**Background**

A supplier of robot joints sells to builders of humanoid robots, who fit them into heads and wrists. It needs a compact rotary joint actuator with motor, reduction, position sensing and driver in one body. Each builder bolts it to a frame of its own and drives it over the robot's network.

**Goals**

- Rated torque 6.5 Nm (6.6 kg on a 100 mm link) at 178 degrees a second, peak 16 Nm.
- Reduction 101:1, to suit the builders' controllers; motor power 32 W from 48 V DC.
- Backlash below 1 arcminute.
- Endless rotation. The output angle is known at switch-on, without a homing move.
- When the robot's 24 V stop line opens, drive torque ends and the rated load sinks at no more than 30 degrees a second. A lost supply must not let it fall freely. A holding brake isn't required.

**Constraints**

- 1,500 a year.
- At most 75 mm across, 55 mm long without plugs, and 400 g.
- The frame bolts to the front face with twelve M2 screws on a 61 mm circle. The driven link has twelve M2 screws on a 26 mm circle and a 20 mm pilot, 3 mm long.
- A hand may pull the link with 200 N along the axis, 100 mm off centre.
- Rated load at rated speed is continuous in air of 25 °C, on a frame that cools like an aluminium plate of 200 x 200 x 6 mm. The case stays below 70 °C.
- Dry indoor use. Grease must not reach the outside or the electronics.
- CAN passes from joint to joint. All plugs are reached with the joint bolted to its frame.

---

**What the torque and the hand ask for**

The rated point is 6.5 Nm at 178 degrees a second, or 20 W at the output. At 101:1 the motor turns at 3,000 rpm. If the gear is 64% efficient, the motor gives 6.5 / (101 x 0.64) = 0.10 Nm, or 31.6 W, and 0.25 Nm at the peak.

The hand's pull is the harder load on the structure: 200 N at 100 mm tilts the output with 20 Nm, more than the peak torque.

**One gear stage with little play**

A two-stage planetary gear can reach this ratio. But 1 arcminute at a radius of 30 mm, about the most that a 75 mm body allows, is only 0.009 mm of tooth play, shared by both stages. A strain wave gear reaches 101:1 in one stage, with many teeth in mesh. I choose a size 14 set with a short cup: 202 teeth on the flexspline and 204 on the fixed circular spline. It is bought matched, with flange and hubs to order.

The pieces follow each other along one axis: output bearing, gear, motor, driver. The circular spline's own flange forms a 5 mm band of the body, clamped between front and motor housings. That saves a housing wall around it.

**Holding the output against a 20 Nm tilt**

Two ball bearings could carry the flange. The length limit leaves room for a second 5 mm row with 2.5 mm between them, so their centres stand 7.5 mm apart and each takes 20 / 0.0075 = 2.7 kN. One crossed roller bearing, 30 x 41 x 5 mm, takes the tilt in a single row, as about 2 x 20 / 0.0355 = 1.1 kN. I take that one.

It sits in the front housing, which also bolts to the frame, so the hand's pull never crosses the body's other joints. Outside the bearing boss the housing thins to a 1.6 mm web, 5.6 mm wide. Tilt and pull load its inner edge with about 14 N/mm, which bends it to 14 x 2.8 x 6 / 1.6² = 92 MPa. Aluminium 7075 yields near 500.

A threaded retainer clamps the outer ring. A stepped plate under the flexspline nips the inner ring through a picked shim, with an estimated 1.8 to 2.7 kN. The tilt lifts the ring's edge as hard as an even 2 x 20 / 0.016 + 200 = 2.7 kN would, so the joint can open there under the full pull. This is not solved yet: before release the bearing clamp must be made stiffer, so that its smallest nip exceeds 2.7 kN.

**Passing 16 Nm through small screws**

Ten M2.5 screws clamp flexspline and plate to the flange. At 1.2 Nm each pulls with 1.2 / (0.2 x 0.0025) = 2.4 kN. Less the bearing's nip, 21.3 kN remain. Even on oily faces that holds 21,300 x 0.1 x 0.00925 = 20 Nm. A stiffer bearing clamp, with a nip of up to about 4.1 kN, would still leave 18 Nm.

The flange's 11 mm spigot alone centres the cup. Two dowels in round holes would fight it, so one stands in a radial slot with 0.11 mm of room each way, and the other passes through a clearance hole.

The circular spline's reaction goes forward through the rim joint. Twelve M2 screws there need 16 / (0.1 x 0.031 x 12) = 430 N each. A2-70 stainless at 70% of yield gives 650 N. Their heads lie 0.2 mm under the front face, so the frame bears on the face and not on them.

**Motor and rotor**

A frameless kit, 38 mm across and 13.9 mm long over its windings, gives 0.10 Nm rated and 0.25 Nm peak. The stator is bonded into a sleeve of the motor housing, and the rotor onto a hollow steel shaft in two 10 x 15 x 4 mm bearings. The gear's thrust at the peak is about 2 x 16 / 0.0356 x 0.07 x tan 20° = 23 N, so a wave spring presses the bearings with 35 N. A picked shim sets the spring's room.

The wave generator must run true to the circular spline within 0.015 mm. Each pilot therefore has 0.005 mm of play and is turned in one chucking with its bearing seat.

**Two angles on one board**

An encoder at the front flange would need a second board and wires past the gear. Instead a thin shaft runs from the flange back through the rotor and carries a magnet at its end. A code ring turns with the rotor. Both chips sit on the front of the one driver board, over gaps of 0.6 and 0.4 mm. The price is the hollow centre: no cable can pass through the joint. No wire crosses the moving output either, so it turns without end.

The shaft's tail runs in a 4 x 8 x 3 mm bearing inside the rotor. A stiff shaft would load that bearing with any misfit, so it is waisted to 3 mm, about 400 N/mm: 0.04 mm gives 16 N.

**Heat, leads and plugs**

At the rated point the gear loses 31.6 - 20.2 = 11 W. I estimate 25 W with motor and driver. The frame's plate has 0.08 m² of surface, so at 9 W/m²K it rises by 25 / (0.08 x 9) = 35 K, to 60 °C. The case runs hotter, by the drop through the circular spline and the front face. In free air the joint holds this load for only about a quarter of the time. A silicone pad, squeezed from 2 to 1.6 mm, carries the MOSFETs' heat into the rear cover.

Five motor leads leave through a slot under the bearing plate and turn back over the board in a loop of 3.7 mm radius, to a plug. Two bus sockets open to the rear, so CAN runs on to the next joint. The power socket opens sideways into a bay of the cover, 24 mm wide, for fingertips. The cover lifts off with the power plug in.

Lip seals on flange and rotor shaft, an O-ring on each face of the circular spline, one on the output shaft and the sealed tail bearing keep the grease in.

**Making and building 1,500 a year**

Nearly every made metal piece needs bearing seats, pilots or threads, so a casting would go on the lathe anyway. I turn and mill them from bar or tube; only the flat cup clamp is laser-cut. The rotor shaft is also hardened and ground.

The front half is built first: seal, bearing, retainer, flange and flexspline, then the circular spline over the open cup. The motor half is built apart, and its wave generator goes in last, turned by hand until the drag is even. After the rim screws come output shaft, tail bearing, magnet, board, plug and cover. For service, the magnet hub unscrews from the rear, the output shaft comes out at the front, and the gear can be opened.

**Check against the brief**

- Torque 6.5 and 16 Nm: the motor gives 0.10 x 101 x 0.64 = 6.5 and 0.25 x 101 x 0.64 = 16 Nm. Gear rating and efficiency are to be tested.
- Speed 178 degrees a second, 101:1: met, 3,000 / 101 = 29.7 rpm.
- 32 W at 48 V: 31.6 W, to be tested with the gear's efficiency.
- Backlash: to be tested.
- Endless rotation, and angle at switch-on: met, with no wire across the joint and an absolute output encoder.
- Stop: gates cut the drive and the winding is shorted. I estimate that the rated load sinks at 26 degrees a second; to be tested.
- Lost supply: the same short acts, but the load may sink at up to about 130 degrees a second. This is the weak side of having no brake; to be tested. The buyer must still be asked whether that speed is allowed; if not, the driver needs a short that holds without supply.
- Volume: the processes suit 1,500 a year; not costed.
- Size: met, 66 of 75 mm across and 47.5 of 55 mm long.
- Mass: 350 g by budget, to be weighed.
- Frame and link interfaces: met, with twelve M2 threads each on 61 and 26 mm circles. The link's 20 mm recess keeps 3.2 mm clear for its 3 mm pilot.
- Hand's pull: not met yet, as the inner ring's nip can open. With the stiffer bearing clamp it is to be tested, with the bearing's static rating and the nip in view.
- Case temperature: not shown. The frame's plate reaches about 60 °C; the case's rise above it must be worked out against the 10 K left, and tested.
- Continuous rated load: not shown. Winding and board must be worked out against 120 and 80 °C, where the driver turns the current down.
- Dry indoor use, grease: seals to be tested. The rear cover has no gasket, which limits the joint to dry rooms.
- CAN and plugs: met, two bus sockets at the rear and power at the side.

design.py (build123d, millimetres) builds the pieces and their assembly, and ends with product, the parts list, where each made piece names the folder of its shop programs. Its other words: bodies: what moves as one, the first standing still; joins: how the copies of a body hold; joints: a tree, each at 0 in the pose drawn; flexible: thin and springy; couples: gears, screws, belts and cables; cables: drawn only; order: each copy with the way it comes from, and how far; show: about six seconds of the product at work; stands: false if it is held, hung or bolted down; mounted: what a wall, door or bench holds; part_of: the larger machine; yearly: how many are made in a year; spec: the ratings, loads, sizes and flows of such a product; drives: what moves each axis; tools: tool points with their payload; unit: two parts of one bought reducer or screw. Part 1 of 2:

FILE: design.py
"""Humanoid robot joint actuator: 48 V frameless motor, 101:1 strain wave gear, two encoders and driver in one cylinder.

Each piece lies about its own z axis, with z toward the rear. A size that ends in _AT is a station: the distance behind the housing's front face.
A turned outline is a list of (diameter, z) or (diameter, z, chamfer).
"""
import math

from build123d import *


# Outside
BODY_D = 66
FRONT_L, RING_L, MOTOR_L, COVER_L = 14, 5, 21, 6
FLANGE_RISE = 1.5
EDGE, LEAD_IN, SEAM = 0.2, 0.3, 0.1
RIM_PCD, MOUNT_PCD, RIM_COUNT, RIM_START = 62, 61, 12, 15
NOTCH_W, COVER_SEAT = 4.6, 2.6
RIM_NOTCH_DEPTH = 2.2  # the screw heads lie 0.2 under the front face, so that the robot's frame bears on that face
RIB_ANGLES = (90, 220, 330)  # each rib takes a plate screw and a cover screw; the second is 10 degrees off, so that plate and cover fit one way only
COVER_COUNT = len(RIB_ANGLES)
WALL = 1.2  # webs, shell and cover

# Threads: diameter, pitch, tap drill, depth of thread, depth drilled
M2 = (2, 0.4, 1.6, 6.2, 7.2)
M2_5 = (2.5, 0.45, 2.05, 4.45, 5.15)
M2_SHORT = (*M2[:3], 4.4, 5.1)
M2_CLEAR, M2_5_CLEAR = 2.2, 2.7  # ISO 273 fine
RIM_SCREW_L, COVER_SCREW_L, PLATE_SCREW_L, BOARD_SCREW_L, CUP_SCREW_L = 20, 8, 6, 10, 8
DRILL_POINT = 118
RIM_DOWEL_D, RIM_DOWEL_L, CUP_DOWEL_D, CUP_DOWEL_L = 2, 10, 2.5, 8
DOWEL_DEPTH, DOWEL_DRILLED, REAMING_STOCK = 3.1, 3.8, 0.2

# Fits, on the diameter
# The wave generator is rigid and may lie 0.015 off the circular spline. Pilots and bearing seats leave it 0.010, and the flexspline as much.
PILOT_PLAY = 0.005  # grade 6 transition fits, each turned in one chucking with its bearing seat
SLIP_PLAY, GLUE_PLAY = 0.04, 0.04
CAM_GRIP, FLAT_PLAY = 0.012, 0.02  # H6/p5: the grip alone holds 1.6 Nm, against the motor's peak of 0.25
DOWEL_PLAY, DOWEL_GRIP = 0.02, 0.02  # stock reamers, over and under size
DOWEL_SLOT_PLAY = 0.2  # along the flexspline's slot
SEAT_PLAY, FLOAT_PLAY, JOURNAL_GRIP = 0.005, 0.01, 0.005  # bearing rings are located in J6 or on h5, slide in H6 or on g6, and are pressed on k5
SEAL_GRIP = 0.15  # the rubber's oversize

# Output bearing, seal and retainer
ROLLER_BORE, ROLLER_D, ROLLER_W = 30, 41, 5
SEAL_BORE, SEAL_D, SEAL_W = 34, 39, 2.5
MOUTH_D = 35
ROLLER_AT = 3.8
RETAINER_D, RETAINER_PITCH, RETAINER_BORE, RETAINER_THREAD_L = 42, 0.5, 37.6, 3
CROWN_D, CROWN_L, WRENCH_SLOT_W, WRENCH_SLOTS = 41, 1, 3, 4
RELIEF_D, RELIEF_AT, RELIEF_W = 42.2, 8.3, 1.1
BOSS_D, FRONT_WALL = 44.6, 1.6
ROLLER_END = ROLLER_AT + ROLLER_W
BOSS_END = ROLLER_END + RETAINER_THREAD_L

# Output flange and shaft
FLANGE_D, FLANGE_STEP = 32.5, 0.9
RECESS_D, RECESS_DEPTH = 20, 4  # H7 pilot for the driven link
OUTPUT_PCD, OUTPUT_COUNT, OUTPUT_START = 26, 12, 15
HEAD_D, HEAD_T = 15, 0.8
PIN_HOLES, PIN_ROW_ANGLE = ((-3.4, 1.8), (-1.1, 1.3), (1.1, 1.3), (3.4, 1.8)), 15  # place along the row, diameter
PIN_HOLE_DEPTH = 1.8
NECK_D, NECK_END, NECK_BORE_END = 11, 3.6, 7.1
NECK_RING_D, NECK_CORD, NECK_GROOVE_Z, NECK_GROOVE_W = 9.5, 1, 1.4, 1.4
SHAFT_THREAD_D, SHAFT_PITCH, SHAFT_THREAD_Z, SHAFT_THREAD_END = 6, 0.75, 4.9, 10.2
TAIL_D, TAIL_END_AT, TAIL_PITCH, TAIL_THREAD_L = 4.7, 37.1, 0.5, 4.9
QUILL_D, QUILL_AT, QUILL_L, QUILL_R = 3, 12, 17.5, 2.5
SPIGOT_D, SPIGOT_L = 11, 3.55
CLAMP_HUB_D, CLAMP_SUNK, CLAMP_NIP = 29.8, 0.45, 0.05
CLAMP_SHIM_T = 0.1  # picked from 0.04 to 0.22 in steps of 0.02, for a nip of 0.04 to 0.06 at any width of the inner ring
FLANGE_L = FLANGE_RISE + ROLLER_END - CLAMP_SUNK
HEAD_AT = RECESS_DEPTH - FLANGE_RISE - HEAD_T

# Strain wave gear, size 14, short cup
FLEX_TEETH, RING_TEETH = 202, 204
RATIO = FLEX_TEETH / (FLEX_TEETH - RING_TEETH)
PITCH_D, TEETH_W, TOOTH_RING_D, SPLINE_WEB = 35.6, 4.5, 42, 1.8
CUP_BORE, CUP_WALL, CUP_L, CUP_BOSS_D, CUP_BOSS_T, DIAPHRAGM_Z = 34.6, 0.25, 10.2, 23, 2, 0.4
CUP_PCD, CUP_PLACES = 18.5, 12  # ten screws and two dowels
CLAMP_T, BEARING_CLAMP_D, CUP_CLAMP_T, CUP_CLAMP_D, CLAMP_BORE = 1, 33.6, 0.8, 24, 11.3
PILOT_D, PILOT_LAND, PILOT_BORE, PILOT_END_GAP, GEAR_ROOM_DEPTH = 56, 1.5, 54, 0.2, 1.5
FACE_RING_D, FACE_CORD, REBATE_D, REBATE_DEPTH = 56.5, 0.8, 58.2, 0.6
CAM_AT, CAM_BORE, CAM_HUB_D, CAM_HUB_L, CAM_D, CAM_DISH_D, CAM_FLATS = 13.5, 8, 13, 3.7, 25.4, 20.5, 7.2
CLIP_GROOVE_D, CLIP_GROOVE_W, CLIP_MARGIN, CLIP_D, CLIP_T, CLIP_GAP = 7.6, 0.5, 0.6, 9, 0.4, 0.8  # earless retaining ring for an 8 mm shaft
WAVE_W, WAVE_OVAL, WAVE_RACE, WAVE_BALLS, CUP_LEAD_IN, TOOTH_RELIEF_D = 4, 0.7, 0.85, 23, 0.15, 38
FRONT_PILOT_L = PILOT_LAND + 2 * LEAD_IN
REAR_PILOT_L = FRONT_PILOT_L + REBATE_DEPTH
ROTOR_SHAFT_AT = CAM_AT - CLIP_GROOVE_W - CLIP_MARGIN
CUP_AT = ROLLER_END + CLAMP_T
GEAR_END = CUP_AT + CUP_L

# Motor and its housing
MOTOR_AT = FRONT_L + RING_L
COVER_AT = MOTOR_AT + MOTOR_L
STATOR_D, STATOR_BORE, STACK_L, STACK_AT, SLOTS = 38, 23, 7, 25, 12
SLOT_BOTTOM_D, SHOE_D, TOOTH_W, SLOT_MOUTH = 34, 24.6, 2.8, 1.4
COIL_W, COIL_R, COIL_DEPTH, END_TURN, STAR_RING_T, END_TURN_ROOM_D = 6.2, 12.6, 4, 2.9, 1.1, 35.6
AIR_GAP, POLES, POLE_GAP, YOKE_D, ROTOR_BORE, ROTOR_RECESS_D, ROTOR_RECESS_L = 0.3, 14, 0.6, 19, 12, 15.8, 1.3
BALL_BORE, BALL_D, BALL_W = 10, 15, 4  # 6700ZZ
FRONT_BALL_AT, REAR_BALL_AT, BALL_SEAT_L = 21.2, 31.8, 3.3
TAIL_BORE, TAIL_BALL_D, TAIL_BALL_W, TAIL_BALL_AT, TAIL_FLOAT = 4, 8, 3, 30, 0.6  # MR84
ROTOR_SEAL_D, ROTOR_SEAL_W, ROTOR_SEAL_AT = 14, 3, 18.1
SHAFT_BORE, SHOULDER_D, COLLAR_D, COLLAR_W, SHAFT_END_AT = 5.3, 11.2, 13.6, 0.8, 37.6
NOSE_D, NOSE_BORE, NOSE_AT = 17.6, 11.5, 17.6
SLEEVE_D, SHELL_BORE, REAR_BORE, RIB_W, SCREW_BOSS_D, RIM_BOSS_H, CORNER_R = 40.4, 63.6, 57, 1.5, 4.4, 8.6, 3.3
PLATE_AT, PLATE_D, PLATE_PCD, PLATE_BORE, PLATE_PILOT_L = 36.4, 48, 43, 12.6, 2.5
SPRING_BORE, SPRING_D, SPRING_T, SPRING_TURNS, SPRING_WAVES = 12.4, 14.8, 0.2, 2, 3
SPRING_FREE, SPRING_ROOM, SPRING_DRAWN, SPRING_NEWTONS = 1.5, 0.6, 1, 35
SPRING_SHIM_T = 0.2  # picked from 0.1 to 0.55 in steps of 0.05, to leave the spring its room at any width of the two bearings
PLATE_BOSS_L = PLATE_AT - REAR_BALL_AT - BALL_W + BALL_SEAT_L

# Encoders
HUB_AT = REAR_BALL_AT + BALL_W
HUB_D, HUB_L, HUB_DISC_T, HUB_PILOT_L = 11.7, 2.3, 0.8, 0.5
CODE_RING_D, CODE_RING_BORE, CODE_RING_T, CODE_TRACK_R = 30, 15, 0.6, 11.2
MAGNET_HUB_AT = TAIL_BALL_AT + TAIL_BALL_W
MAGNET_D, MAGNET_T, MAGNET_AT, MAGNET_CUP_D, MAGNET_STEM_D, MAGNET_STEM_L = 6, 1.5, 37.6, 7.6, 5.7, 3.8
DRIVER_SLOT_W, DRIVER_SLOT_DEPTH = 1.5, 0.8
OUTPUT_CHIP, ROTOR_CHIP = (4.4, 5, 1.1), (5, 5, 0.9)  # TSSOP-16 and DFN-16
ROTOR_CHIP_PLACE = (0, -CODE_TRACK_R)

# Board, wiring and cover
SPACER_D, SPACER_L = 4, 3.2  # picked in steps of 0.1, to set the code ring's gap to 0.4
BOARD_D, BOARD_T, BOARD_START, BOARD_NOTCH_D = 59, 1, 30, 10
BOARD_AT = PLATE_AT + WALL + SPACER_L
PARTS_AT = BOARD_AT + BOARD_T
LEAD_D, LEAD_PITCH, LEADS, LEAD_SLEEVE_T = 0.9, 1.5, 5, 0.25
LEAD_SLOT_W, LEAD_SLOT_DEPTH, LEAD_NOTCH_X, LEAD_NOTCH_W, LEAD_NOTCH_R = 8, 1.9, 25, 11, 1.5
LEAD_X, LEADS_AT = (END_TURN_ROOM_D - 1) / 2, STACK_AT + STACK_L + END_TURN + STAR_RING_T / 2
MOTOR_SOCKET_X, MOTOR_SOCKET, MOTOR_PLUG, PLUG_OUT, PLUG_STROKE = 17, (6.1, 11.25, 2), (6.5, 9, 1.4), 1.5, 5.5  # Molex Pico-Lock 1.5
LATCH_X, LATCH_T, BARB = 2.2, 0.5, 0.35
GH_PITCH, GH_L, GH_W, GH_H = 1.25, 8.25, 4.25, 4.2  # JST GH
POWER_SOCKET_X, POWER_SOCKET, POWER_PITCH = -28.3, (7.6, 7.95, 2), 2  # Molex Pico-Lock 2.0
BAY_X, BAY_W, TONGUE_W, TONGUE_PLAY, BOARD_GAP = -28, 24, 10.2, 0.25, 0.5
BUS_PINS, BUS_PLACES = 4, ((-9, -22, 180), (9, -22, 180))  # x, y, angle
WINDOW_PLAY, WINDOW_R = 0.4, 0.8
FET_W, FET_H, FET_COLUMNS, FET_ROWS = 3.3, 1, (-9, 0, 9), (21.5, 17)
PAD_L, PAD_W, PAD_T, PAD_R, PAD_SQUEEZE, PAD_PLAY = 23, 9, 2, 1.5, 0.4, 0.2
CAVITY_D, LIP_BORE, LIP_L, LIP_GAP, HEAT_STEP_Y, HEAT_STEP_Z = 60.8, 61, 1, 12, 13, 4
PAD_PLACE = (FET_COLUMNS[1], sum(FET_ROWS) / 2)
PAD_SEAT_Z = PARTS_AT + FET_H + PAD_T - PAD_SQUEEZE - COVER_AT
PLUG_X, PLUG_AT = MOTOR_SOCKET_X + MOTOR_SOCKET[0] / 2 + PLUG_OUT, PARTS_AT + MOTOR_SOCKET[2] / 2
# The leads run outward under the bearing plate and turn back over the board in a loop of four diameters' radius, which rolls outward by half the plug's stroke.
LOOP_X, LOOP_R = PLUG_X + PLUG_STROKE / 2, (PLUG_AT - LEADS_AT) / 2


def on_circle(pcd, angles):
    """Points (x, y) at these angles."""
    return [(pcd / 2 * math.cos(a), pcd / 2 * math.sin(a)) for a in map(math.radians, angles)]


def bolt_circle(pcd, count, start=0):
    """Evenly spaced points (x, y)."""
    return on_circle(pcd, [start + 360 * k / count for k in range(count)])


RIM_ANGLES = range(RIM_START, 360, 360 // RIM_COUNT)
RIM_HOLES = on_circle(RIM_PCD, RIM_ANGLES)
MOUNT_HOLES = bolt_circle(MOUNT_PCD, RIM_COUNT)
COVER_HOLES = on_circle(RIM_PCD, RIB_ANGLES)
RIM_DOWEL = COVER_HOLES[:1]
OUTPUT_HOLES = bolt_circle(OUTPUT_PCD, OUTPUT_COUNT, OUTPUT_START)
CUP_PATTERN = bolt_circle(CUP_PCD, CUP_PLACES)
CUP_DOWELS = CUP_PATTERN[::CUP_PLACES // 2]
CUP_HOLES = [place for place in CUP_PATTERN if place not in CUP_DOWELS]
PLATE_HOLES = on_circle(PLATE_PCD, RIB_ANGLES)
BOARD_HOLES = bolt_circle(PLATE_PCD, COVER_COUNT, BOARD_START)


def chamfered(outline):
    """The outline's points (diameter, z), with each chamfer as its two ends."""
    points = []
    for k, (d, z, *size) in enumerate(outline):
        if not size:
            points.append((d, z))
            continue
        for other in (outline[k - 1], outline[(k + 1) % len(outline)]):
            share = size[0] / math.hypot((other[0] - d) / 2, other[1] - z)
            points.append((d + (other[0] - d) * share, z + (other[1] - z) * share))
    return points


def half_section(outside, bore=None):
    """The sketch to revolve. Outside and bore both run from front to rear; without a bore the piece is solid."""
    bore = bore or [(0, outside[0][1]), (0, outside[-1][1])]
    with BuildSketch(Plane.XZ) as section:
        with BuildLine():
            Polyline([(d / 2, z) for d, z in chamfered(outside + bore[::-1])], close=True)
        make_face()
    return section.sketch


def ring(outer, inner, z=0):
    with BuildSketch(Plane.XY.offset(z)) as sketch:
        Circle(outer / 2)
        Circle(inner / 2, mode=Mode.SUBTRACT)
    return sketch.sketch


def circles(points, d, z=0):
    with BuildSketch(Plane.XY.offset(z)) as sketch:
        with Locations(points):
            Circle(d / 2)
    return sketch.sketch


def blind_holes(points, z, way, d, depth, drill, drilled, pointed=True):
    """What a drill, and a tap or reamer after it, take out of the face at z; way is 1 toward the rear."""
    tip = drill / 2 / math.tan(math.radians(DRILL_POINT / 2)) if pointed else 0
    steps = [(d, 0), (d, depth), (drill, depth)] if d > drill else [(drill, 0)]
    with BuildPart() as hole:
        with BuildSketch(Plane.XZ):
            with BuildLine():
                Polyline([(across / 2, way * deep) for across, deep in [(0, 0), *steps, (drill, drilled), (0, drilled + tip)]], close=True)
            make_face()
        revolve(axis=Axis.Z)
    return [Pos(x, y, z) * hole.part for x, y in points]


def tapped_holes(points, z, way, thread, pointed=True):
    d, _, drill, depth, drilled = thread
    return blind_holes(points, z, way, d, depth, drill, drilled, pointed)


def dowel_holes(points, z, way, d):
    return blind_holes(points, z, way, d, DOWEL_DEPTH, round(d - REAMING_STOCK, 1), DOWEL_DRILLED)


def spokes(radius, angles):
    """Places at that radius, each with its x pointing outward."""
    return [Rot(0, 0, angle) * Pos(radius, 0) for angle in angles]


def screw_notches(angles, z):
    """Pockets for screw heads, open to the rim."""
    with BuildSketch(Plane.XY.offset(z)) as sketch:
        with Locations(spokes((RIM_PCD + NOTCH_W) / 2, angles)):
            SlotCenterToCenter(NOTCH_W, NOTCH_W)
    return sketch.sketch


# ---- Made pieces

FRONT_OUTSIDE = [(BODY_D, 0, EDGE), (BODY_D, FRONT_L, SEAM)]
FRONT_SEATS = [(MOUTH_D, 0, EDGE), (MOUTH_D, WALL), (SEAL_D, WALL), (SEAL_D, ROLLER_AT, LEAD_IN), (ROLLER_D + SEAT_PLAY, ROLLER_AT)]
FRONT_THREAD = [(ROLLER_D + SEAT_PLAY, RELIEF_AT, EDGE), (RELIEF_D, RELIEF_AT), (RELIEF_D, RELIEF_AT + RELIEF_W), (RETAINER_D, RELIEF_AT + RELIEF_W), (RETAINER_D, BOSS_END)]
FRONT_PILOT = [(PILOT_D, BOSS_END), (PILOT_D, FRONT_L, LEAD_IN)]
FRONT_POCKET_D = PILOT_D - 2 * SEAM


def make_front_housing():
    with BuildPart() as part:
        revolve(half_section(FRONT_OUTSIDE, FRONT_SEATS + FRONT_THREAD + FRONT_PILOT), Axis.Z)
        extrude(ring(FRONT_POCKET_D, BOSS_D, FRONT_WALL), amount=FRONT_L, mode=Mode.SUBTRACT)  # lightening
        extrude(screw_notches(RIM_ANGLES, 0), amount=RIM_NOTCH_DEPTH, mode=Mode.SUBTRACT)
        extrude(circles(RIM_HOLES, M2_CLEAR), amount=FRONT_L, mode=Mode.SUBTRACT)
        add(tapped_holes(MOUNT_HOLES, 0, 1, M2), mode=Mode.SUBTRACT)
        add(dowel_holes(RIM_DOWEL, FRONT_L, -1, RIM_DOWEL_D), mode=Mode.SUBTRACT)  # a push fit: the dowel is shut in between two blind holes
    return part.part


FLANGE_FRONT = [(FLANGE_D, 0, EDGE), (FLANGE_D, FLANGE_STEP), (SEAL_BORE, FLANGE_STEP, SEAM)]
FLANGE_REAR = [(SEAL_BORE, FLANGE_RISE + ROLLER_AT, LEAD_IN), (ROLLER_BORE - SEAT_PLAY, FLANGE_RISE + ROLLER_AT), (ROLLER_BORE - SEAT_PLAY, FLANGE_L, LEAD_IN),
               (SPIGOT_D - PILOT_PLAY, FLANGE_L), (SPIGOT_D - PILOT_PLAY, FLANGE_L + SPIGOT_L, LEAD_IN)]
FLANGE_RECESS = [(RECESS_D, 0, EDGE), (RECESS_D, RECESS_DEPTH), (NECK_D, RECESS_DEPTH, 0.5), (NECK_D, NECK_BORE_END)]


def make_output_flange():
    with BuildPart() as part:
        revolve(half_section(FLANGE_FRONT + FLANGE_REAR, FLANGE_RECESS + [(SHAFT_THREAD_D, NECK_BORE_END), (SHAFT_THREAD_D, FLANGE_L + SPIGOT_L)]), Axis.Z)
        add(tapped_holes(OUTPUT_HOLES, 0, 1, M2_SHORT), mode=Mode.SUBTRACT)  # the link's twelve 12.9 screws hold 50 Nm by friction
        add(tapped_holes(CUP_HOLES, FLANGE_L, -1, M2_5, pointed=False), mode=Mode.SUBTRACT)
        add(dowel_holes(CUP_DOWELS, FLANGE_L, -1, CUP_DOWEL_D - DOWEL_GRIP), mode=Mode.SUBTRACT)
    return part.part


OUTPUT_SHAFT_L = TAIL_END_AT - HEAD_AT
OUTPUT_SHAFT_HEAD = [(HEAD_D, 0, EDGE), (HEAD_D, HEAD_T), (NECK_D - FLOAT_PLAY, HEAD_T), (NECK_D - FLOAT_PLAY, NECK_END, LEAD_IN)]
OUTPUT_SHAFT_TAIL = [(SHAFT_THREAD_D, NECK_END), (SHAFT_THREAD_D, SHAFT_THREAD_END, 0.5), (TAIL_D, SHAFT_THREAD_END), (TAIL_D, TAIL_BALL_AT - HEAD_AT),
                     (TAIL_BORE - SEAT_PLAY, TAIL_BALL_AT - HEAD_AT), (TAIL_BORE - SEAT_PLAY, OUTPUT_SHAFT_L, LEAD_IN)]


def make_output_shaft():
    """Carries the flange's angle back through the rotor to the output encoder.

    Its waist is a quill that bends at 400 N/mm: 0.04 of misfit between flange and rotor puts 16 N on the tail bearing, which is rated for 395.
    """
    with BuildPart() as part:
        revolve(half_section(OUTPUT_SHAFT_HEAD + OUTPUT_SHAFT_TAIL), Axis.Z)
        extrude(ring(HEAD_D, NECK_RING_D, NECK_GROOVE_Z), amount=NECK_GROOVE_W, mode=Mode.SUBTRACT)  # O-ring groove
        extrude(ring(HEAD_D, TAIL_D, NECK_END), amount=SHAFT_THREAD_Z - NECK_END, mode=Mode.SUBTRACT)  # thread relief
        with BuildSketch(Plane.XZ):
            with Locations((QUILL_D / 2, QUILL_AT - HEAD_AT)):
                RectangleRounded(HEAD_D, QUILL_L, QUILL_R, align=Align.MIN)
        revolve(axis=Axis.Z, mode=Mode.SUBTRACT)
        for x, d in PIN_HOLES:
            add(blind_holes([(x, 0)], 0, 1, d, PIN_HOLE_DEPTH, d, PIN_HOLE_DEPTH), mode=Mode.SUBTRACT)
    return part.part


RETAINER_L = RETAINER_THREAD_L + CROWN_L
RETAINER_OUTSIDE = [(RETAINER_D, 0, 0.4), (RETAINER_D, RETAINER_THREAD_L), (CROWN_D, RETAINER_THREAD_L), (CROWN_D, RETAINER_L)]
RETAINER_INSIDE = [(RETAINER_BORE, 0, EDGE), (RETAINER_BORE, RETAINER_L)]


def make_bearing_retainer():
    with BuildPart() as part:
        revolve(half_section(RETAINER_OUTSIDE, RETAINER_INSIDE), Axis.Z)
        with BuildSketch(Plane.XY.offset(RETAINER_THREAD_L)):
            with PolarLocations(CROWN_D / 2, WRENCH_SLOTS):
                Rectangle(2 * WRENCH_SLOT_W, WRENCH_SLOT_W)
        extrude(amount=CROWN_L, mode=Mode.SUBTRACT)
    return part.part


BEARING_CLAMP_L, CLAMP_STEP = CLAMP_SUNK + CLAMP_T, CLAMP_SUNK + CLAMP_SHIM_T - CLAMP_NIP
CLAMP_OUTSIDE = [(CLAMP_HUB_D, 0, EDGE), (CLAMP_HUB_D, CLAMP_STEP), (BEARING_CLAMP_D, CLAMP_STEP, SEAM), (BEARING_CLAMP_D, BEARING_CLAMP_L)]
CLAMP_INSIDE = [(CLAMP_BORE, 0, LEAD_IN), (CLAMP_BORE, BEARING_CLAMP_L)]


def make_bearing_clamp():
    """Its hub is screwed tight between flange and flexspline, and its lip nips the output bearing's inner ring through a shim."""
    with BuildPart() as part:
        revolve(half_section(CLAMP_OUTSIDE, CLAMP_INSIDE), Axis.Z)
        extrude(circles(CUP_HOLES, M2_5_CLEAR), amount=BEARING_CLAMP_L, mode=Mode.SUBTRACT)
        extrude(circles(CUP_DOWELS, CUP_DOWEL_D + DOWEL_PLAY), amount=BEARING_CLAMP_L, mode=Mode.SUBTRACT)
    return part.part


def make_cup_clamp():
    with BuildPart() as part:
        extrude(ring(CUP_CLAMP_D, CLAMP_BORE), amount=CUP_CLAMP_T)
        extrude(circles(CUP_PATTERN, M2_5_CLEAR), amount=CUP_CLAMP_T, mode=Mode.SUBTRACT)
    return part.part


NOSE_Z, WEB_Z, SLEEVE_Z = NOSE_AT - MOTOR_AT, GEAR_ROOM_DEPTH + WALL, PLATE_AT - MOTOR_AT
BALL_SEAT_D, BALL_SEAT_Z = BALL_D + SEAT_PLAY, FRONT_BALL_AT - MOTOR_AT
GEAR_ROOM_D = PILOT_D - 2 * WALL
GEAR_ROOM = [(NOSE_D, NOSE_Z), (NOSE_D, GEAR_ROOM_DEPTH), (GEAR_ROOM_D, GEAR_ROOM_DEPTH), (GEAR_ROOM_D, -REAR_PILOT_L)]
MOTOR_OUTSIDE = [(PILOT_D - PILOT_PLAY, -REAR_PILOT_L, LEAD_IN), (PILOT_D - PILOT_PLAY, 0), (BODY_D, 0, SEAM), (BODY_D, MOTOR_L, SEAM)]
MOTOR_INSIDE = [(NOSE_BORE, NOSE_Z), (NOSE_BORE, ROTOR_SEAL_AT - MOTOR_AT), (ROTOR_SEAL_D, ROTOR_SEAL_AT - MOTOR_AT), (ROTOR_SEAL_D, BALL_SEAT_Z, SEAM),
                (BALL_SEAT_D, BALL_SEAT_Z), (BALL_SEAT_D, BALL_SEAT_Z + BALL_SEAT_L, LEAD_IN), (END_TURN_ROOM_D, BALL_SEAT_Z + BALL_SEAT_L), (END_TURN_ROOM_D, STACK_AT - MOTOR_AT),
                (STATOR_D, STACK_AT - MOTOR_AT), (STATOR_D, SLEEVE_Z, LEAD_IN), (REAR_BORE, SLEEVE_Z), (REAR_BORE, MOTOR_L)]


def motor_pockets(z, bosses=()):
    """The three pockets between stator sleeve and shell, round the ribs and screw bosses."""
    with BuildSketch(Plane.XY.offset(z)) as sketch:
        Circle(SHELL_BORE / 2 - CORNER_R)
        Circle(SLEEVE_D / 2 + CORNER_R, mode=Mode.SUBTRACT)
        with Locations(spokes(BODY_D / 4, RIB_ANGLES)):
            Rectangle(BODY_D / 2, RIB_W + 2 * CORNER_R, mode=Mode.SUBTRACT)
        with Locations(*COVER_HOLES, *PLATE_HOLES, *BOARD_HOLES, *bosses):
            Circle(SCREW_BOSS_D / 2 + CORNER_R, mode=Mode.SUBTRACT)
        offset(amount=CORNER_R)
    return sketch.sketch


def lead_slot(z):
    """The leads' way out, through the stator's sleeve and the bearing plate's pilot."""
    with BuildSketch(Plane.XY.offset(z)) as sketch:
        with Locations((STATOR_D / 2, 0)):
            Rectangle(LEAD_SLOT_W, LEAD_SLOT_W)
    return sketch.sketch


def make_motor_housing():
    """Its spigot enters the circular spline."""
    with BuildPart() as part:
        revolve(half_section(GEAR_ROOM + MOTOR_OUTSIDE, MOTOR_INSIDE), Axis.Z)
        extrude(ring(END_TURN_ROOM_D, NOSE_D, WEB_Z), amount=MOTOR_L, mode=Mode.SUBTRACT)
        extrude(motor_pockets(RIM_BOSS_H), amount=MOTOR_L, dir=(0, 0, 1), mode=Mode.SUBTRACT)
        extrude(motor_pockets(WEB_Z, RIM_HOLES), amount=RIM_BOSS_H - WEB_Z, dir=(0, 0, 1), mode=Mode.SUBTRACT)
        extrude(lead_slot(SLEEVE_Z), amount=-LEAD_SLOT_DEPTH, mode=Mode.SUBTRACT)
        add(tapped_holes(RIM_HOLES, 0, 1, M2), mode=Mode.SUBTRACT)
        add(tapped_holes(COVER_HOLES, MOTOR_L, -1, M2), mode=Mode.SUBTRACT)
        add(tapped_holes(PLATE_HOLES + BOARD_HOLES, SLEEVE_Z, -1, M2), mode=Mode.SUBTRACT)
        add(dowel_holes(RIM_DOWEL, 0, 1, RIM_DOWEL_D + DOWEL_PLAY), mode=Mode.SUBTRACT)
    return part.part


PLATE_OUTSIDE = [(NOSE_D, -PLATE_BOSS_L, EDGE), (NOSE_D, -PLATE_PILOT_L), (STATOR_D - PILOT_PLAY, -PLATE_PILOT_L, LEAD_IN), (STATOR_D - PILOT_PLAY, 0),
                 (PLATE_D, 0, EDGE), (PLATE_D, WALL)]
SPRING_SEAT_Z = HUB_AT + SPRING_SHIM_T + SPRING_ROOM - PLATE_AT
PLATE_INSIDE = [(BALL_D + FLOAT_PLAY, -PLATE_BOSS_L, LEAD_IN), (BALL_D + FLOAT_PLAY, SPRING_SEAT_Z), (PLATE_BORE, SPRING_SEAT_Z), (PLATE_BORE, WALL)]


def make_bearing_plate():
    """Also shuts the motor off from the driver's room, and keeps its leads away from the code ring."""
    with BuildPart() as part:
        revolve(half_section(PLATE_OUTSIDE, PLATE_INSIDE), Axis.Z)
        extrude(ring(END_TURN_ROOM_D, NOSE_D), amount=-PLATE_PILOT_L, mode=Mode.SUBTRACT)
        extrude(lead_slot(0), amount=-PLATE_PILOT_L, mode=Mode.SUBTRACT)
        extrude(circles(PLATE_HOLES + BOARD_HOLES, M2_CLEAR), amount=WALL, mode=Mode.SUBTRACT)
    return part.part


ROTOR_SHAFT_L, CAM_SHOULDER_Z = SHAFT_END_AT - ROTOR_SHAFT_AT, CAM_AT + CAM_HUB_L - ROTOR_SHAFT_AT
FRONT_SHOULDER_Z, REAR_SHOULDER_Z, COLLAR_Z = FRONT_BALL_AT + BALL_W - ROTOR_SHAFT_AT, REAR_BALL_AT - ROTOR_SHAFT_AT, STACK_AT + ROTOR_RECESS_L - COLLAR_W - ROTOR_SHAFT_AT
JOURNAL_D, TAIL_SEAT_D, TAIL_SEAT_Z = BALL_BORE + JOURNAL_GRIP, TAIL_BALL_D + FLOAT_PLAY, TAIL_BALL_AT - TAIL_FLOAT - ROTOR_SHAFT_AT  # the tail bearing's outer ring floats
CAM_SEAT_D, ROTOR_SEAT_D, FLAT_R = CAM_BORE + CAM_GRIP, ROTOR_BORE - GLUE_PLAY, (CAM_FLATS - FLAT_PLAY) / 2
ROTOR_SHAFT_OUTSIDE = [(CAM_SEAT_D, 0, LEAD_IN), (CAM_SEAT_D, CAM_SHOULDER_Z), (JOURNAL_D, CAM_SHOULDER_Z, 0.4), (JOURNAL_D, FRONT_SHOULDER_Z), (SHOULDER_D, FRONT_SHOULDER_Z),
                       (SHOULDER_D, COLLAR_Z), (COLLAR_D, COLLAR_Z), (COLLAR_D, COLLAR_Z + COLLAR_W), (ROTOR_SEAT_D, COLLAR_Z + COLLAR_W),
                       (ROTOR_SEAT_D, REAR_SHOULDER_Z, LEAD_IN), (JOURNAL_D, REAR_SHOULDER_Z), (JOURNAL_D, ROTOR_SHAFT_L, LEAD_IN)]
ROTOR_SHAFT_INSIDE = [(SHAFT_BORE, 0), (SHAFT_BORE, TAIL_SEAT_Z), (TAIL_SEAT_D, TAIL_SEAT_Z), (TAIL_SEAT_D, ROTOR_SHAFT_L, LEAD_IN)]


def make_rotor_shaft():
    """The cam is pressed on up to the shoulder, driven by two flats and kept there by a retaining ring."""
    with BuildPart() as part:
        revolve(half_section(ROTOR_SHAFT_OUTSIDE, ROTOR_SHAFT_INSIDE), Axis.Z)
        extrude(ring(JOURNAL_D, CLIP_GROOVE_D, CLIP_MARGIN), amount=CLIP_GROOVE_W, mode=Mode.SUBTRACT)
        with BuildSketch():
            with PolarLocations(FLAT_R, 2):
                Rectangle(CAM_BORE, CAM_BORE, align=(Align.MIN, Align.CENTER))
        extrude(amount=CAM_SHOULDER_Z, mode=Mode.SUBTRACT)
    return part.part


HUB_FACE_Z = HUB_L + HUB_DISC_T
HUB_OUTSIDE = [(HUB_D, 0), (HUB_D, HUB_L), (CODE_RING_D, HUB_L), (CODE_RING_D, HUB_FACE_Z, SEAM), (CODE_RING_BORE - GLUE_PLAY, HUB_FACE_Z),
               (CODE_RING_BORE - GLUE_PLAY, HUB_FACE_Z + HUB_PILOT_L, EDGE)]
HUB_INSIDE = [(BALL_BORE + GLUE_PLAY, 0), (BALL_BORE + GLUE_PLAY, HUB_FACE_Z + HUB_PILOT_L)]


def make_encoder_hub():
    with BuildPart() as part:
        revolve(half_section(HUB_OUTSIDE, HUB_INSIDE), Axis.Z)
    return part.part


MAGNET_Z = MAGNET_AT - MAGNET_HUB_AT
MAGNET_HUB_OUTSIDE = [(MAGNET_STEM_D, 0, EDGE), (MAGNET_STEM_D, MAGNET_STEM_L), (MAGNET_CUP_D, MAGNET_STEM_L), (MAGNET_CUP_D, MAGNET_Z + MAGNET_T)]
MAGNET_HUB_INSIDE = [(TAIL_BORE, 0), (TAIL_BORE, MAGNET_Z), (MAGNET_D + GLUE_PLAY, MAGNET_Z), (MAGNET_D + GLUE_PLAY, MAGNET_Z + MAGNET_T, EDGE)]


def make_magnet_hub():
    """Also the tail bearing's nut. With it unscrewed, the output shaft comes out at the front and the gear can be opened."""
    with BuildPart() as part:
        revolve(half_section(MAGNET_HUB_OUTSIDE, MAGNET_HUB_INSIDE), Axis.Z)
        with BuildSketch(Plane.XY.offset(MAGNET_Z + MAGNET_T)):  # for a forked driver
            Rectangle(2 * MAGNET_CUP_D, DRIVER_SLOT_W)
        extrude(amount=-DRIVER_SLOT_DEPTH, mode=Mode.SUBTRACT)
    return part.part


LIP_D = SHELL_BORE - 2 * SLIP_PLAY
POWER_GATE = [(TONGUE_W + 2 * TONGUE_PLAY, PARTS_AT + TONGUE_PLAY - COVER_AT),
              (POWER_SOCKET[1] + 2 * TONGUE_PLAY, PARTS_AT + POWER_SOCKET[2] + TONGUE_PLAY - COVER_AT)]  # width and height, over the board's tongue and over the socket
COVER_OUTSIDE = [(LIP_D, -LIP_L, LEAD_IN), (LIP_D, 0), (BODY_D, 0, SEAM), (BODY_D, COVER_L, EDGE)]


def cover_cavity(z, stepped=False):
    """The room for the board, round the screw bosses and the power bay. Its deeper level is set in, and stops at the step that cools the MOSFETs."""
    inset = CORNER_R + EDGE * stepped
    with BuildSketch(Plane.XY.offset(z)) as sketch:
        Circle(CAVITY_D / 2 - inset)
        with Locations(COVER_HOLES):
            Circle(NOTCH_W / 2 + WALL + inset, mode=Mode.SUBTRACT)
        with Locations((BAY_X + WALL + inset, 0)):
            Rectangle(BODY_D, BODY_D, align=(Align.MAX, Align.CENTER), mode=Mode.SUBTRACT)
        if stepped:
            with Locations((0, HEAT_STEP_Y - CORNER_R)):
                Rectangle(BODY_D, BODY_D, align=(Align.CENTER, Align.MIN), mode=Mode.SUBTRACT)
        offset(amount=CORNER_R)
    return sketch.sketch


def pad_seat():
    with BuildSketch() as sketch:
        with Locations(PAD_PLACE):
            RectangleRounded(PAD_L + 2 * PAD_PLAY, PAD_W + 2 * PAD_PLAY, PAD_R + PAD_PLAY)
    return sketch.sketch


def cover_windows():
    with BuildSketch() as sketch:
        with Locations([place[:2] for place in BUS_PLACES]):
            RectangleRounded(GH_L + 2 * WINDOW_PLAY, GH_W + 2 * WINDOW_PLAY, WINDOW_R)
    return sketch.sketch


def power_bay(z):
    with BuildSketch(Plane.XY.offset(z)) as sketch:
        with Locations((BAY_X, 0)):
            RectangleRounded(BAY_W / 2, BAY_W, CORNER_R, align=(Align.MAX, Align.CENTER))
    return sketch.sketch


def make_rear_cover():
    """The power socket's mouth stands free in a bay, where fingers reach the plug's latches, and its live tails lie behind the bay's wall.

    Its gate is open toward the motor housing, so that the cover lifts off with the plug in.
    """
    with BuildPart() as part:
        revolve(half_section(COVER_OUTSIDE), Axis.Z)
        with BuildSketch():  # leaves arcs of lip, which centre the cover
            Circle(LIP_BORE / 2)
            with Locations(spokes(RIM_PCD / 2, RIB_ANGLES)):
                Rectangle(LIP_GAP, LIP_GAP)
        extrude(amount=-LIP_L, mode=Mode.SUBTRACT)
        extrude(cover_cavity(0), amount=HEAT_STEP_Z, dir=(0, 0, 1), mode=Mode.SUBTRACT)
        extrude(cover_cavity(HEAT_STEP_Z, stepped=True), amount=COVER_L - WALL - HEAT_STEP_Z, dir=(0, 0, 1), mode=Mode.SUBTRACT)
        extrude(pad_seat(), amount=PAD_SEAT_Z, mode=Mode.SUBTRACT)
        extrude(cover_windows(), amount=COVER_L, mode=Mode.SUBTRACT)
        extrude(power_bay(WALL), amount=COVER_L, mode=Mode.SUBTRACT)
        for width, height in POWER_GATE:
            with BuildSketch(Plane.XY.offset(height)):
                with Locations((-BODY_D / 2, 0)):
                    Rectangle(BAY_W, width)
            extrude(amount=-height - LIP_L, mode=Mode.SUBTRACT)
        extrude(screw_notches(RIB_ANGLES, COVER_SEAT), amount=COVER_L, mode=Mode.SUBTRACT)
        extrude(circles(COVER_HOLES, M2_CLEAR), amount=COVER_L, mode=Mode.SUBTRACT)
    return part.part


def board_outline():
    """A disc with a tongue for the power socket, and notches for the cover's bosses and the motor's leads."""
    with BuildSketch() as sketch:
        Circle(BOARD_D / 2)
        with Locations((BAY_X + WALL + BOARD_GAP, 0)):
            Rectangle(BODY_D, BODY_D, align=(Align.MAX, Align.CENTER), mode=Mode.SUBTRACT)
        Rectangle(BODY_D, TONGUE_W, align=(Align.MAX, Align.CENTER))
        Circle(BODY_D / 2 - SEAM, mode=Mode.INTERSECT)
        fillet([v for v in sketch.vertices() if BAY_X < v.X < 0 and abs(v.Y) < TONGUE_W], BOARD_GAP)
        with Locations(COVER_HOLES):
            Circle(BOARD_NOTCH_D / 2, mode=Mode.SUBTRACT)
        with Locations((LEAD_NOTCH_X, 0)):
            RectangleRounded(LEAD_NOTCH_W, LEAD_NOTCH_W, LEAD_NOTCH_R, align=(Align.MIN, Align.CENTER), mode=Mode.SUBTRACT)
    return sketch.sketch


def make_driver_board():
    with BuildPart() as part:
        extrude(board_outline(), amount=BOARD_T)
        extrude(circles(BOARD_HOLES, M2_CLEAR), amount=BOARD_T, mode=Mode.SUBTRACT)
    return part.part


def make_gap_pad():
    with BuildPart() as part:
        with BuildSketch():
            RectangleRounded(PAD_L, PAD_W, PAD_R)
        extrude(amount=PAD_T)
    return part.part


# ---- Bought pieces

def make_circular_spline():
    """Its front spigot and its rear bore are ground true to the teeth, and each face has a seat for an O-ring."""
    spigot, web_rear, teeth_rear = PILOT_D - PILOT_PLAY, RING_L - REAR_PILOT_L - PILOT_END_GAP, GEAR_END - FRONT_L
    web_front, teeth_front = web_rear - SPLINE_WEB, teeth_rear - TEETH_W
    rim = [(spigot, -FRONT_PILOT_L, LEAD_IN), (spigot, REBATE_DEPTH), (REBATE_D, REBATE_DEPTH), (REBATE_D, 0), (BODY_D, 0, SEAM), (BODY_D, RING_L, SEAM),
           (REBATE_D, RING_L), (REBATE_D, RING_L - REBATE_DEPTH), (PILOT_D, RING_L - REBATE_DEPTH, LEAD_IN), (PILOT_D, web_rear)]
    web = [(PILOT_BORE, -FRONT_PILOT_L), (PILOT_BORE, web_front), (TOOTH_RELIEF_D, web_front), (TOOTH_RELIEF_D, teeth_front)]
    teeth = [(PITCH_D, teeth_front, LEAD_IN), (PITCH_D, teeth_rear, LEAD_IN), (TOOTH_RING_D, teeth_rear, EDGE), (TOOTH_RING_D, web_rear)]
    with BuildPart() as part:
        revolve(half_section(rim, web + teeth), Axis.Z)
        extrude(circles(RIM_HOLES, M2_CLEAR), amount=RING_L, mode=Mode.SUBTRACT)
        extrude(circles(RIM_DOWEL, RIM_DOWEL_D + SLIP_PLAY), amount=RING_L, mode=Mode.SUBTRACT)  # the dowel only clocks it
    return part.part


def make_flexspline():
    cup, teeth, floor = CUP_BORE + 2 * CUP_WALL, PITCH_D - 0.1, DIAPHRAGM_Z + CUP_WALL
    with BuildPart() as part:
        revolve(half_section([(CUP_BOSS_D, 0), (CUP_BOSS_D, DIAPHRAGM_Z), (cup, DIAPHRAGM_Z, 0.45), (cup, CUP_L - TEETH_W), (teeth, CUP_L - TEETH_W), (teeth, CUP_L, CUP_LEAD_IN)],
                             [(SPIGOT_D, 0, LEAD_IN), (SPIGOT_D, CUP_BOSS_T), (CUP_BOSS_D, CUP_BOSS_T), (CUP_BOSS_D, floor), (CUP_BORE, floor, LEAD_IN), (CUP_BORE, CUP_L, CUP_LEAD_IN)]), Axis.Z)
        extrude(circles(CUP_HOLES + CUP_DOWELS[1:], M2_5_CLEAR), amount=CUP_BOSS_T, mode=Mode.SUBTRACT)
        with BuildSketch():  # the flange's spigot centres the cup, and one dowel keys it in a radial slot; the other passes clear
            with Locations(CUP_DOWELS[0]):
                SlotCenterToCenter(DOWEL_SLOT_PLAY, CUP_DOWEL_D + DOWEL_PLAY)
        extrude(amount=CUP_BOSS_T, mode=Mode.SUBTRACT)
    return part.part


def oval(outer, inner, z=0):
    """A band in the wave generator's shape; the sizes are those of the long axis."""
    with BuildSketch(Plane.XY.offset(z)) as sketch:
        Ellipse(outer / 2, (outer - WAVE_OVAL) / 2)
        Ellipse(inner / 2, (inner - WAVE_OVAL) / 2, mode=Mode.SUBTRACT)
    return sketch.sketch


def make_wave_cam():
    with BuildPart() as part:
        revolve(half_section([(CAM_HUB_D, 0, EDGE), (CAM_HUB_D, CAM_HUB_L)]), Axis.Z)
        with BuildSketch():  # bore with two flats
            Circle(CAM_BORE / 2)
            Rectangle(CAM_FLATS, CAM_HUB_D, mode=Mode.INTERSECT)
        extrude(amount=CAM_HUB_L, mode=Mode.SUBTRACT)
        chamfer(part.faces().sort_by(Axis.Z)[-1].inner_wires()[0].edges(), LEAD_IN)
        extrude(oval(CAM_D, CAM_HUB_D - 1, GEAR_END - WAVE_W - CAM_AT), amount=WAVE_W)
        extrude(circles([(0, 0)], CAM_DISH_D, CAM_HUB_L), amount=WAVE_W, mode=Mode.SUBTRACT)
    return part.part


def make_retaining_ring():
    with BuildPart() as part:
        with BuildSketch():
            add(ring(CLIP_D, CLIP_GROOVE_D))
            Rectangle(CLIP_D, CLIP_GAP, align=(Align.MIN, Align.CENTER), mode=Mode.SUBTRACT)
        extrude(amount=CLIP_T)
    return part.part


def make_flexible_bearing():
    outer = CUP_BORE - 0.1
    track = (outer + CAM_D) / 2
    with BuildPart() as part:
        extrude(oval(outer, outer - 2 * WAVE_RACE), amount=WAVE_W)
        chamfer(part.edges().sort_by(SortBy.LENGTH)[-2:], LEAD_IN)
        extrude(oval(CAM_D + 2 * WAVE_RACE, CAM_D), amount=WAVE_W)
        with Locations([(x, y * (1 - WAVE_OVAL / track), WAVE_W / 2) for x, y in bolt_circle(track, WAVE_BALLS, 90)]):
            Sphere((outer - CAM_D) / 4 - WAVE_RACE + 0.15)
    return part.part


def make_stator_core():
    with BuildPart() as part:
        with BuildSketch():
            add(ring(STATOR_D - GLUE_PLAY, SLOT_BOTTOM_D))
            add(ring(SHOE_D, STATOR_BORE))
            with PolarLocations((SLOT_BOTTOM_D + SHOE_D) / 4, SLOTS):
                Rectangle((SLOT_BOTTOM_D - STATOR_BORE) / 2, TOOTH_W)
            with PolarLocations(STATOR_BORE / 2, SLOTS, 180 / SLOTS):
                Rectangle(TOOTH_W, SLOT_MOUTH, mode=Mode.SUBTRACT)
        extrude(amount=STACK_L)
    return part.part


def make_stator_winding():
    """Twelve tooth coils, and the ring that links them and holds the thermistor and the leads' ends."""
    with BuildPart() as part:
        for k in range(SLOTS):
            with BuildSketch(Plane.YZ.rotated((0, 0, 360 * k / SLOTS)).offset(COIL_R)):
                with Locations((0, STACK_L / 2)):
                    RectangleRounded(COIL_W, STACK_L + 2 * END_TURN, 2)
                    Rectangle(TOOTH_W, STACK_L, mode=Mode.SUBTRACT)
            extrude(amount=COIL_DEPTH)
        with BuildSketch(Plane.XY.offset(STACK_L + END_TURN)):
            Circle(LEAD_X)
            Rectangle(LEAD_X, LEADS * LEAD_PITCH, align=(Align.MIN, Align.CENTER))
            Circle(COIL_R + 0.5, mode=Mode.SUBTRACT)
        extrude(amount=STAR_RING_T)
    return part.part


def make_motor_rotor():
    with BuildPart() as part:
        with BuildSketch():
            Circle(STATOR_BORE / 2 - AIR_GAP)
            with PolarLocations(STATOR_BORE / 2, POLES):
                Rectangle(STATOR_BORE / 2, POLE_GAP, mode=Mode.SUBTRACT)
            Circle(YOKE_D / 2)
            Circle(ROTOR_BORE / 2, mode=Mode.SUBTRACT)
        extrude(amount=STACK_L)
        for z in (0, STACK_L - ROTOR_RECESS_L):  # the bearings reach into its hub
            extrude(circles([(0, 0)], ROTOR_RECESS_D, z), amount=ROTOR_RECESS_L, mode=Mode.SUBTRACT)
    return part.part


def make_inner_ring(bore, outside, width, share=0.34):
    land = bore + (outside - bore) * share
    with BuildPart() as part:
        revolve(half_section([(land, 0), (land, width)], [(bore, 0, 0.15), (bore, width, 0.15)]), Axis.Z)
    return part.part


def make_outer_ring(bore, outside, width, share=0.34):
    land, band = outside - (outside - bore) * share, bore + (outside - bore) * share + 0.1
    with BuildPart() as part:
        revolve(half_section([(outside, 0, 0.15), (outside, width, 0.15)], [(land, 0), (land, width)]), Axis.Z)
        extrude(ring(land, band, LEAD_IN), amount=width - 2 * LEAD_IN)
    return part.part


def make_lip_seal(shaft, seat, width):
    """Open toward +z, the side of the grease. It is drawn free, a little into shaft and seat."""
    outside = seat + SEAL_GRIP
    with BuildPart() as part:
        revolve(half_section([(outside, 0, EDGE), (outside, width), (outside - 1.2, width), (outside - 1.2, 0.8), (shaft + 1.6, 0.8), (shaft + 0.8, width - 0.3)],
                             [(shaft + 0.8, 0), (shaft - 0.1, width - 0.7), (shaft + 0.3, width - 0.3)]), Axis.Z)
    return part.part


def make_o_ring(bore, cord):
    with BuildPart() as part:
        Torus((bore + cord) / 2, cord / 2)
    return part.part

def make_wave_spring():
    """Squeezed by 0.9, it presses with 35 N against 23 N of gear thrust at peak torque; it is drawn 0.4 into the bearing plate.

    Under a shock it lies flat after 0.2, half the gap between the code ring and its chip.
    """
    steps, solid = 8 * SPRING_WAVES, SPRING_TURNS * SPRING_T
    with BuildPart() as part:
        for half in (0, steps // 2):
            for k in range(half, half + steps // 2 + 1):
                rise = (SPRING_DRAWN - solid) * (1 - math.cos(2 * math.pi * SPRING_WAVES * k / steps)) / 2
                with BuildSketch(Plane.XZ.rotated((0, 0, 360 * k / steps))):
                    with Locations((SPRING_BORE / 2, rise)):
                        Rectangle((SPRING_D - SPRING_BORE) / 2, solid, align=Align.MIN)
            loft()
    return part.part


def make_sleeve(outside, bore, length):
    with BuildPart() as part:
        extrude(ring(outside, bore), amount=length)
    return part.part


def make_lead_sleeve():
    """Holds the motor's leads together, and off the edges of their slot and of the bearing plate."""
    with BuildPart() as part:
        with BuildSketch():
            SlotCenterToCenter((LEADS - 1) * LEAD_PITCH, LEAD_D + 2 * LEAD_SLEEVE_T, rotation=90)
            SlotCenterToCenter((LEADS - 1) * LEAD_PITCH, LEAD_D, rotation=90, mode=Mode.SUBTRACT)
        extrude(amount=LOOP_X - LEAD_X)
    return part.part


def make_pin(d, length):
    with BuildPart() as part:
        revolve(half_section([(d, 0, EDGE), (d, length, EDGE)]), Axis.Z)
    return part.part


def make_cap_screw(d, length):
    head, key = {2: (3.8, 1.5), 2.5: (4.5, 2)}[d]  # ISO 4762
    with BuildPart() as part:
        revolve(half_section([(d, -length, EDGE), (d, 0), (head, 0), (head, d, EDGE)]), Axis.Z)
        with BuildSketch(Plane.XY.offset(d)):
            RegularPolygon(key / 2, 6, major_radius=False)
        extrude(amount=-0.55 * d, mode=Mode.SUBTRACT)
    return part.part


ON_BOARD = (Align.CENTER, Align.CENTER, Align.MIN)


def make_bus_socket():
    with BuildPart() as part:
        Box(GH_L, GH_W, GH_H, align=ON_BOARD)
        with BuildSketch(Plane.XY.offset(1)):
            Rectangle(GH_L - 2, GH_W - 1.6)
            Rectangle(GH_L - 4, GH_W / 2 - 0.4, align=(Align.CENTER, Align.MIN))  # keyway for the latch
            with Locations((0, -0.4)), GridLocations(GH_PITCH, 0, BUS_PINS, 1):
                Rectangle(0.25, 0.6, mode=Mode.SUBTRACT)
        extrude(amount=GH_H, mode=Mode.SUBTRACT)
    return part.part


def make_power_socket():
    length, width, height = POWER_SOCKET
    with BuildPart() as part:
        Box(length, width, height, align=ON_BOARD)
        with BuildSketch(Plane((-length / 2, 0, height / 2), (0, 1, 0), (1, 0, 0))):
            Rectangle(width - 2, height - 0.6)
            with GridLocations(POWER_PITCH, 0, 2, 1):  # contacts
                Rectangle(0.4, 0.6, mode=Mode.SUBTRACT)
            with Locations((0, height / 2)):  # key
                Rectangle(0.6, 1.2, mode=Mode.SUBTRACT)
        extrude(amount=length - 1.5, mode=Mode.SUBTRACT)
    return part.part


def make_motor_plug(slit=True):
    length, width, height = MOTOR_PLUG
    with BuildPart() as part:
        Box(length, width, height, align=(Align.MIN, Align.CENTER, Align.CENTER))
        with BuildSketch():  # a barb on each side
            Polygon((LATCH_X, width / 2), (LATCH_X + 4 * BARB, width / 2), (LATCH_X, width / 2 + BARB), align=None)
            mirror(about=Plane.XZ)
        extrude(amount=height / 2, both=True)
        with Locations((0, 0, height / 2)):  # keyway
            Box(2 * length, 1, 2 * BARB, mode=Mode.SUBTRACT)
        if slit:  # frees the latch arms
            with GridLocations(0, width - 3 * LATCH_T, 1, 2):
                Box(2 * (length - LATCH_T), LATCH_T, height, mode=Mode.SUBTRACT)
    return part.part


def make_motor_socket():
    plug = make_motor_plug(slit=False)
    with BuildPart() as part:
        Box(*MOTOR_SOCKET, align=ON_BOARD)
        with Locations((MOTOR_SOCKET_X - PLUG_X, 0, MOTOR_SOCKET[2] / 2)):
            add(plug, mode=Mode.SUBTRACT)
    return part.part


def make_chip(length, width, height):
    with BuildPart() as part:
        Box(length, width, height, align=ON_BOARD)
    return part.part


# ---- Assembly

def at(station, x=0, y=0, turn=0, flip=False):
    """A place in the actuator, which lies on its side with the flange toward -y. Flipped, the piece's z points forward."""
    return Location((0, 0, BODY_D / 2), (-90, 0, 0)) * Location((x, y, station), (0, 0, turn)) * Rot(180 * flip, 0, 0)


def point(station, x=0, y=0):
    return [x, station, BODY_D / 2 - y]


if __name__ == "__main__":
    rim_screw, cover_screw, plate_screw, board_screw = (make_cap_screw(2, length) for length in (RIM_SCREW_L, COVER_SCREW_L, PLATE_SCREW_L, BOARD_SCREW_L))
    cup_screw, cup_dowel = make_cap_screw(2.5, CUP_SCREW_L), make_pin(CUP_DOWEL_D, CUP_DOWEL_L)
    spacer = make_sleeve(SPACER_D, M2_CLEAR, SPACER_L)
    ball_inner, ball_outer = make_inner_ring(BALL_BORE, BALL_D, BALL_W), make_outer_ring(BALL_BORE, BALL_D, BALL_W)
    face_ring, bus_socket, mosfet = make_o_ring(FACE_RING_D, FACE_CORD), make_bus_socket(), make_chip(FET_W, FET_W, FET_H)
    assembly = Compound(children=[
        at(MOTOR_AT) * make_motor_housing(),  # Motor housing-1
        at(0) * make_front_housing(),  # Front housing-1
        at(FRONT_L) * make_circular_spline(),  # Circular spline-1
        at(COVER_AT) * make_rear_cover(),  # Rear cover-1
        *[at(RIM_NOTCH_DEPTH, x, y, flip=True) * rim_screw for x, y in RIM_HOLES],  # Rim screw
        *[at(COVER_AT + COVER_SEAT, x, y) * cover_screw for x, y in COVER_HOLES],  # Cover screw
        at(FRONT_L - DOWEL_DEPTH, *RIM_DOWEL[0]) * make_pin(RIM_DOWEL_D, RIM_DOWEL_L),  # Rim dowel-1
        *[at(station) * face_ring for station in (FRONT_L + REBATE_DEPTH / 2, MOTOR_AT - REBATE_DEPTH / 2)],  # Face O-ring
        at(WALL) * make_lip_seal(SEAL_BORE, SEAL_D, SEAL_W),  # Output seal-1
        at(ROLLER_AT) * make_outer_ring(ROLLER_BORE, ROLLER_D, ROLLER_W, 0.4),  # Crossed roller outer ring-1
        at(ROLLER_AT) * make_inner_ring(ROLLER_BORE, ROLLER_D, ROLLER_W, 0.4),  # Crossed roller inner ring-1
        at(ROLLER_END) * make_bearing_retainer(),  # Bearing retainer-1
        at(-FLANGE_RISE) * make_output_flange(),  # Output flange-1
        at(HEAD_AT, turn=PIN_ROW_ANGLE) * make_output_shaft(),  # Output shaft-1
        at(HEAD_AT + NECK_GROOVE_Z + NECK_GROOVE_W / 2) * make_o_ring(NECK_RING_D, NECK_CORD),  # Shaft O-ring-1
        at(ROLLER_END) * make_sleeve(BEARING_CLAMP_D, ROLLER_BORE, CLAMP_SHIM_T),  # Clamp shim-1
        at(ROLLER_END - CLAMP_SUNK) * make_bearing_clamp(),  # Bearing clamp-1
        at(CUP_AT) * make_flexspline(),  # Flexspline-1
        at(CUP_AT + CUP_BOSS_T) * make_cup_clamp(),  # Cup clamp-1
        *[at(CUP_AT + CUP_BOSS_T + CUP_CLAMP_T, x, y) * cup_screw for x, y in CUP_HOLES],  # Cup screw
        *[at(ROLLER_END - CLAMP_SUNK - DOWEL_DEPTH, x, y) * cup_dowel for x, y in CUP_DOWELS],  # Cup dowel
        at(CAM_AT) * make_wave_cam(),  # Wave generator cam-1
        at(GEAR_END - WAVE_W) * make_flexible_bearing(),  # Wave generator race-1
        at(CAM_AT - CLIP_T) * make_retaining_ring(),  # Retaining ring-1
        at(ROTOR_SHAFT_AT) * make_rotor_shaft(),  # Rotor shaft-1
        at(ROTOR_SEAL_AT + ROTOR_SEAL_W, flip=True) * make_lip_seal(BALL_BORE, ROTOR_SEAL_D, ROTOR_SEAL_W),  # Rotor seal-1
        *[at(station) * ball_inner for station in (FRONT_BALL_AT, REAR_BALL_AT)],  # Rotor bearing inner ring
        *[at(station) * ball_outer for station in (FRONT_BALL_AT, REAR_BALL_AT)],  # Rotor bearing outer ring
        at(STACK_AT) * make_stator_core(),  # Motor stator-1
        at(STACK_AT) * make_stator_winding(),  # Stator winding-1
        at(LEADS_AT, LEAD_X) * Rot(0, 90, 0) * make_lead_sleeve(),  # Lead sleeve-1
        at(STACK_AT) * make_motor_rotor(),  # Motor rotor-1
        at(HUB_AT) * make_sleeve(SPRING_D, SPRING_BORE, SPRING_SHIM_T),  # Spring shim-1
        at(HUB_AT + SPRING_SHIM_T) * make_wave_spring(),  # Wave spring-1
        at(PLATE_AT) * make_bearing_plate(),  # Bearing plate-1
        *[at(PLATE_AT + WALL, x, y) * plate_screw for x, y in PLATE_HOLES],  # Plate screw
        at(TAIL_BALL_AT) * make_inner_ring(TAIL_BORE, TAIL_BALL_D, TAIL_BALL_W),  # Tail bearing inner ring-1
        at(TAIL_BALL_AT) * make_outer_ring(TAIL_BORE, TAIL_BALL_D, TAIL_BALL_W),  # Tail bearing outer ring-1
        at(HUB_AT) * make_encoder_hub(),  # Encoder hub-1
        at(HUB_AT + HUB_FACE_Z) * make_sleeve(CODE_RING_D, CODE_RING_BORE, CODE_RING_T),  # Encoder ring-1
        at(MAGNET_HUB_AT) * make_magnet_hub(),  # Magnet hub-1
        at(MAGNET_AT) * make_pin(MAGNET_D, MAGNET_T),  # Encoder magnet-1
        *[at(PLATE_AT + WALL, x, y) * spacer for x, y in BOARD_HOLES],  # Spacer
        at(BOARD_AT) * make_driver_board(),  # Driver board-1
        *[at(PARTS_AT, x, y) * board_screw for x, y in BOARD_HOLES],  # Board screw
        *[at(PARTS_AT, x, y) * mosfet for x in FET_COLUMNS for y in FET_ROWS],  # MOSFET
        at(BOARD_AT, flip=True) * make_chip(*OUTPUT_CHIP),  # Output encoder chip-1
        at(BOARD_AT, *ROTOR_CHIP_PLACE, flip=True) * make_chip(*ROTOR_CHIP),  # Rotor encoder chip-1
        at(PARTS_AT, POWER_SOCKET_X) * make_power_socket(),  # Power socket-1
        *[at(PARTS_AT, *place) * bus_socket for place in BUS_PLACES],  # Bus socket
        at(PARTS_AT, MOTOR_SOCKET_X, turn=180) * make_motor_socket(),  # Motor socket-1
        at(PLUG_AT, PLUG_X, turn=180) * make_motor_plug(),  # Motor plug-1
        at(PARTS_AT + FET_H, *PAD_PLACE) * make_gap_pad(),  # Gap pad-1
    ])


def copies(name, count):
    return [f"{name}-{k + 1}" for k in range(count)]


def thread(male, d, pitch, start, end, x=0, y=0):
    return {"male": male, "d": d, "pitch": pitch, "from": [x, y, start], "to": [x, y, end]}


def rings(bearing, number=1):
    return [f"{bearing} inner ring-{number}", f"{bearing} outer ring-{number}"]


def from_front(*names):
    return {"put": list(names), "from": [0, -1, 0], "travel": 50}


def from_rear(*names):
    return {"put": list(names), "from": [0, 1, 0], "travel": 50}


BLACK = "black anodised"
GEAR_SET = "strain wave reducer component set, size 14, 101:1, short cup, flange and hubs to order"
MOTOR_KIT = "frameless torque motor kit 38 x 13.9, 48 V 32 W, 0.10 Nm rated, 0.25 Nm peak, with thermistor and sleeved leads"
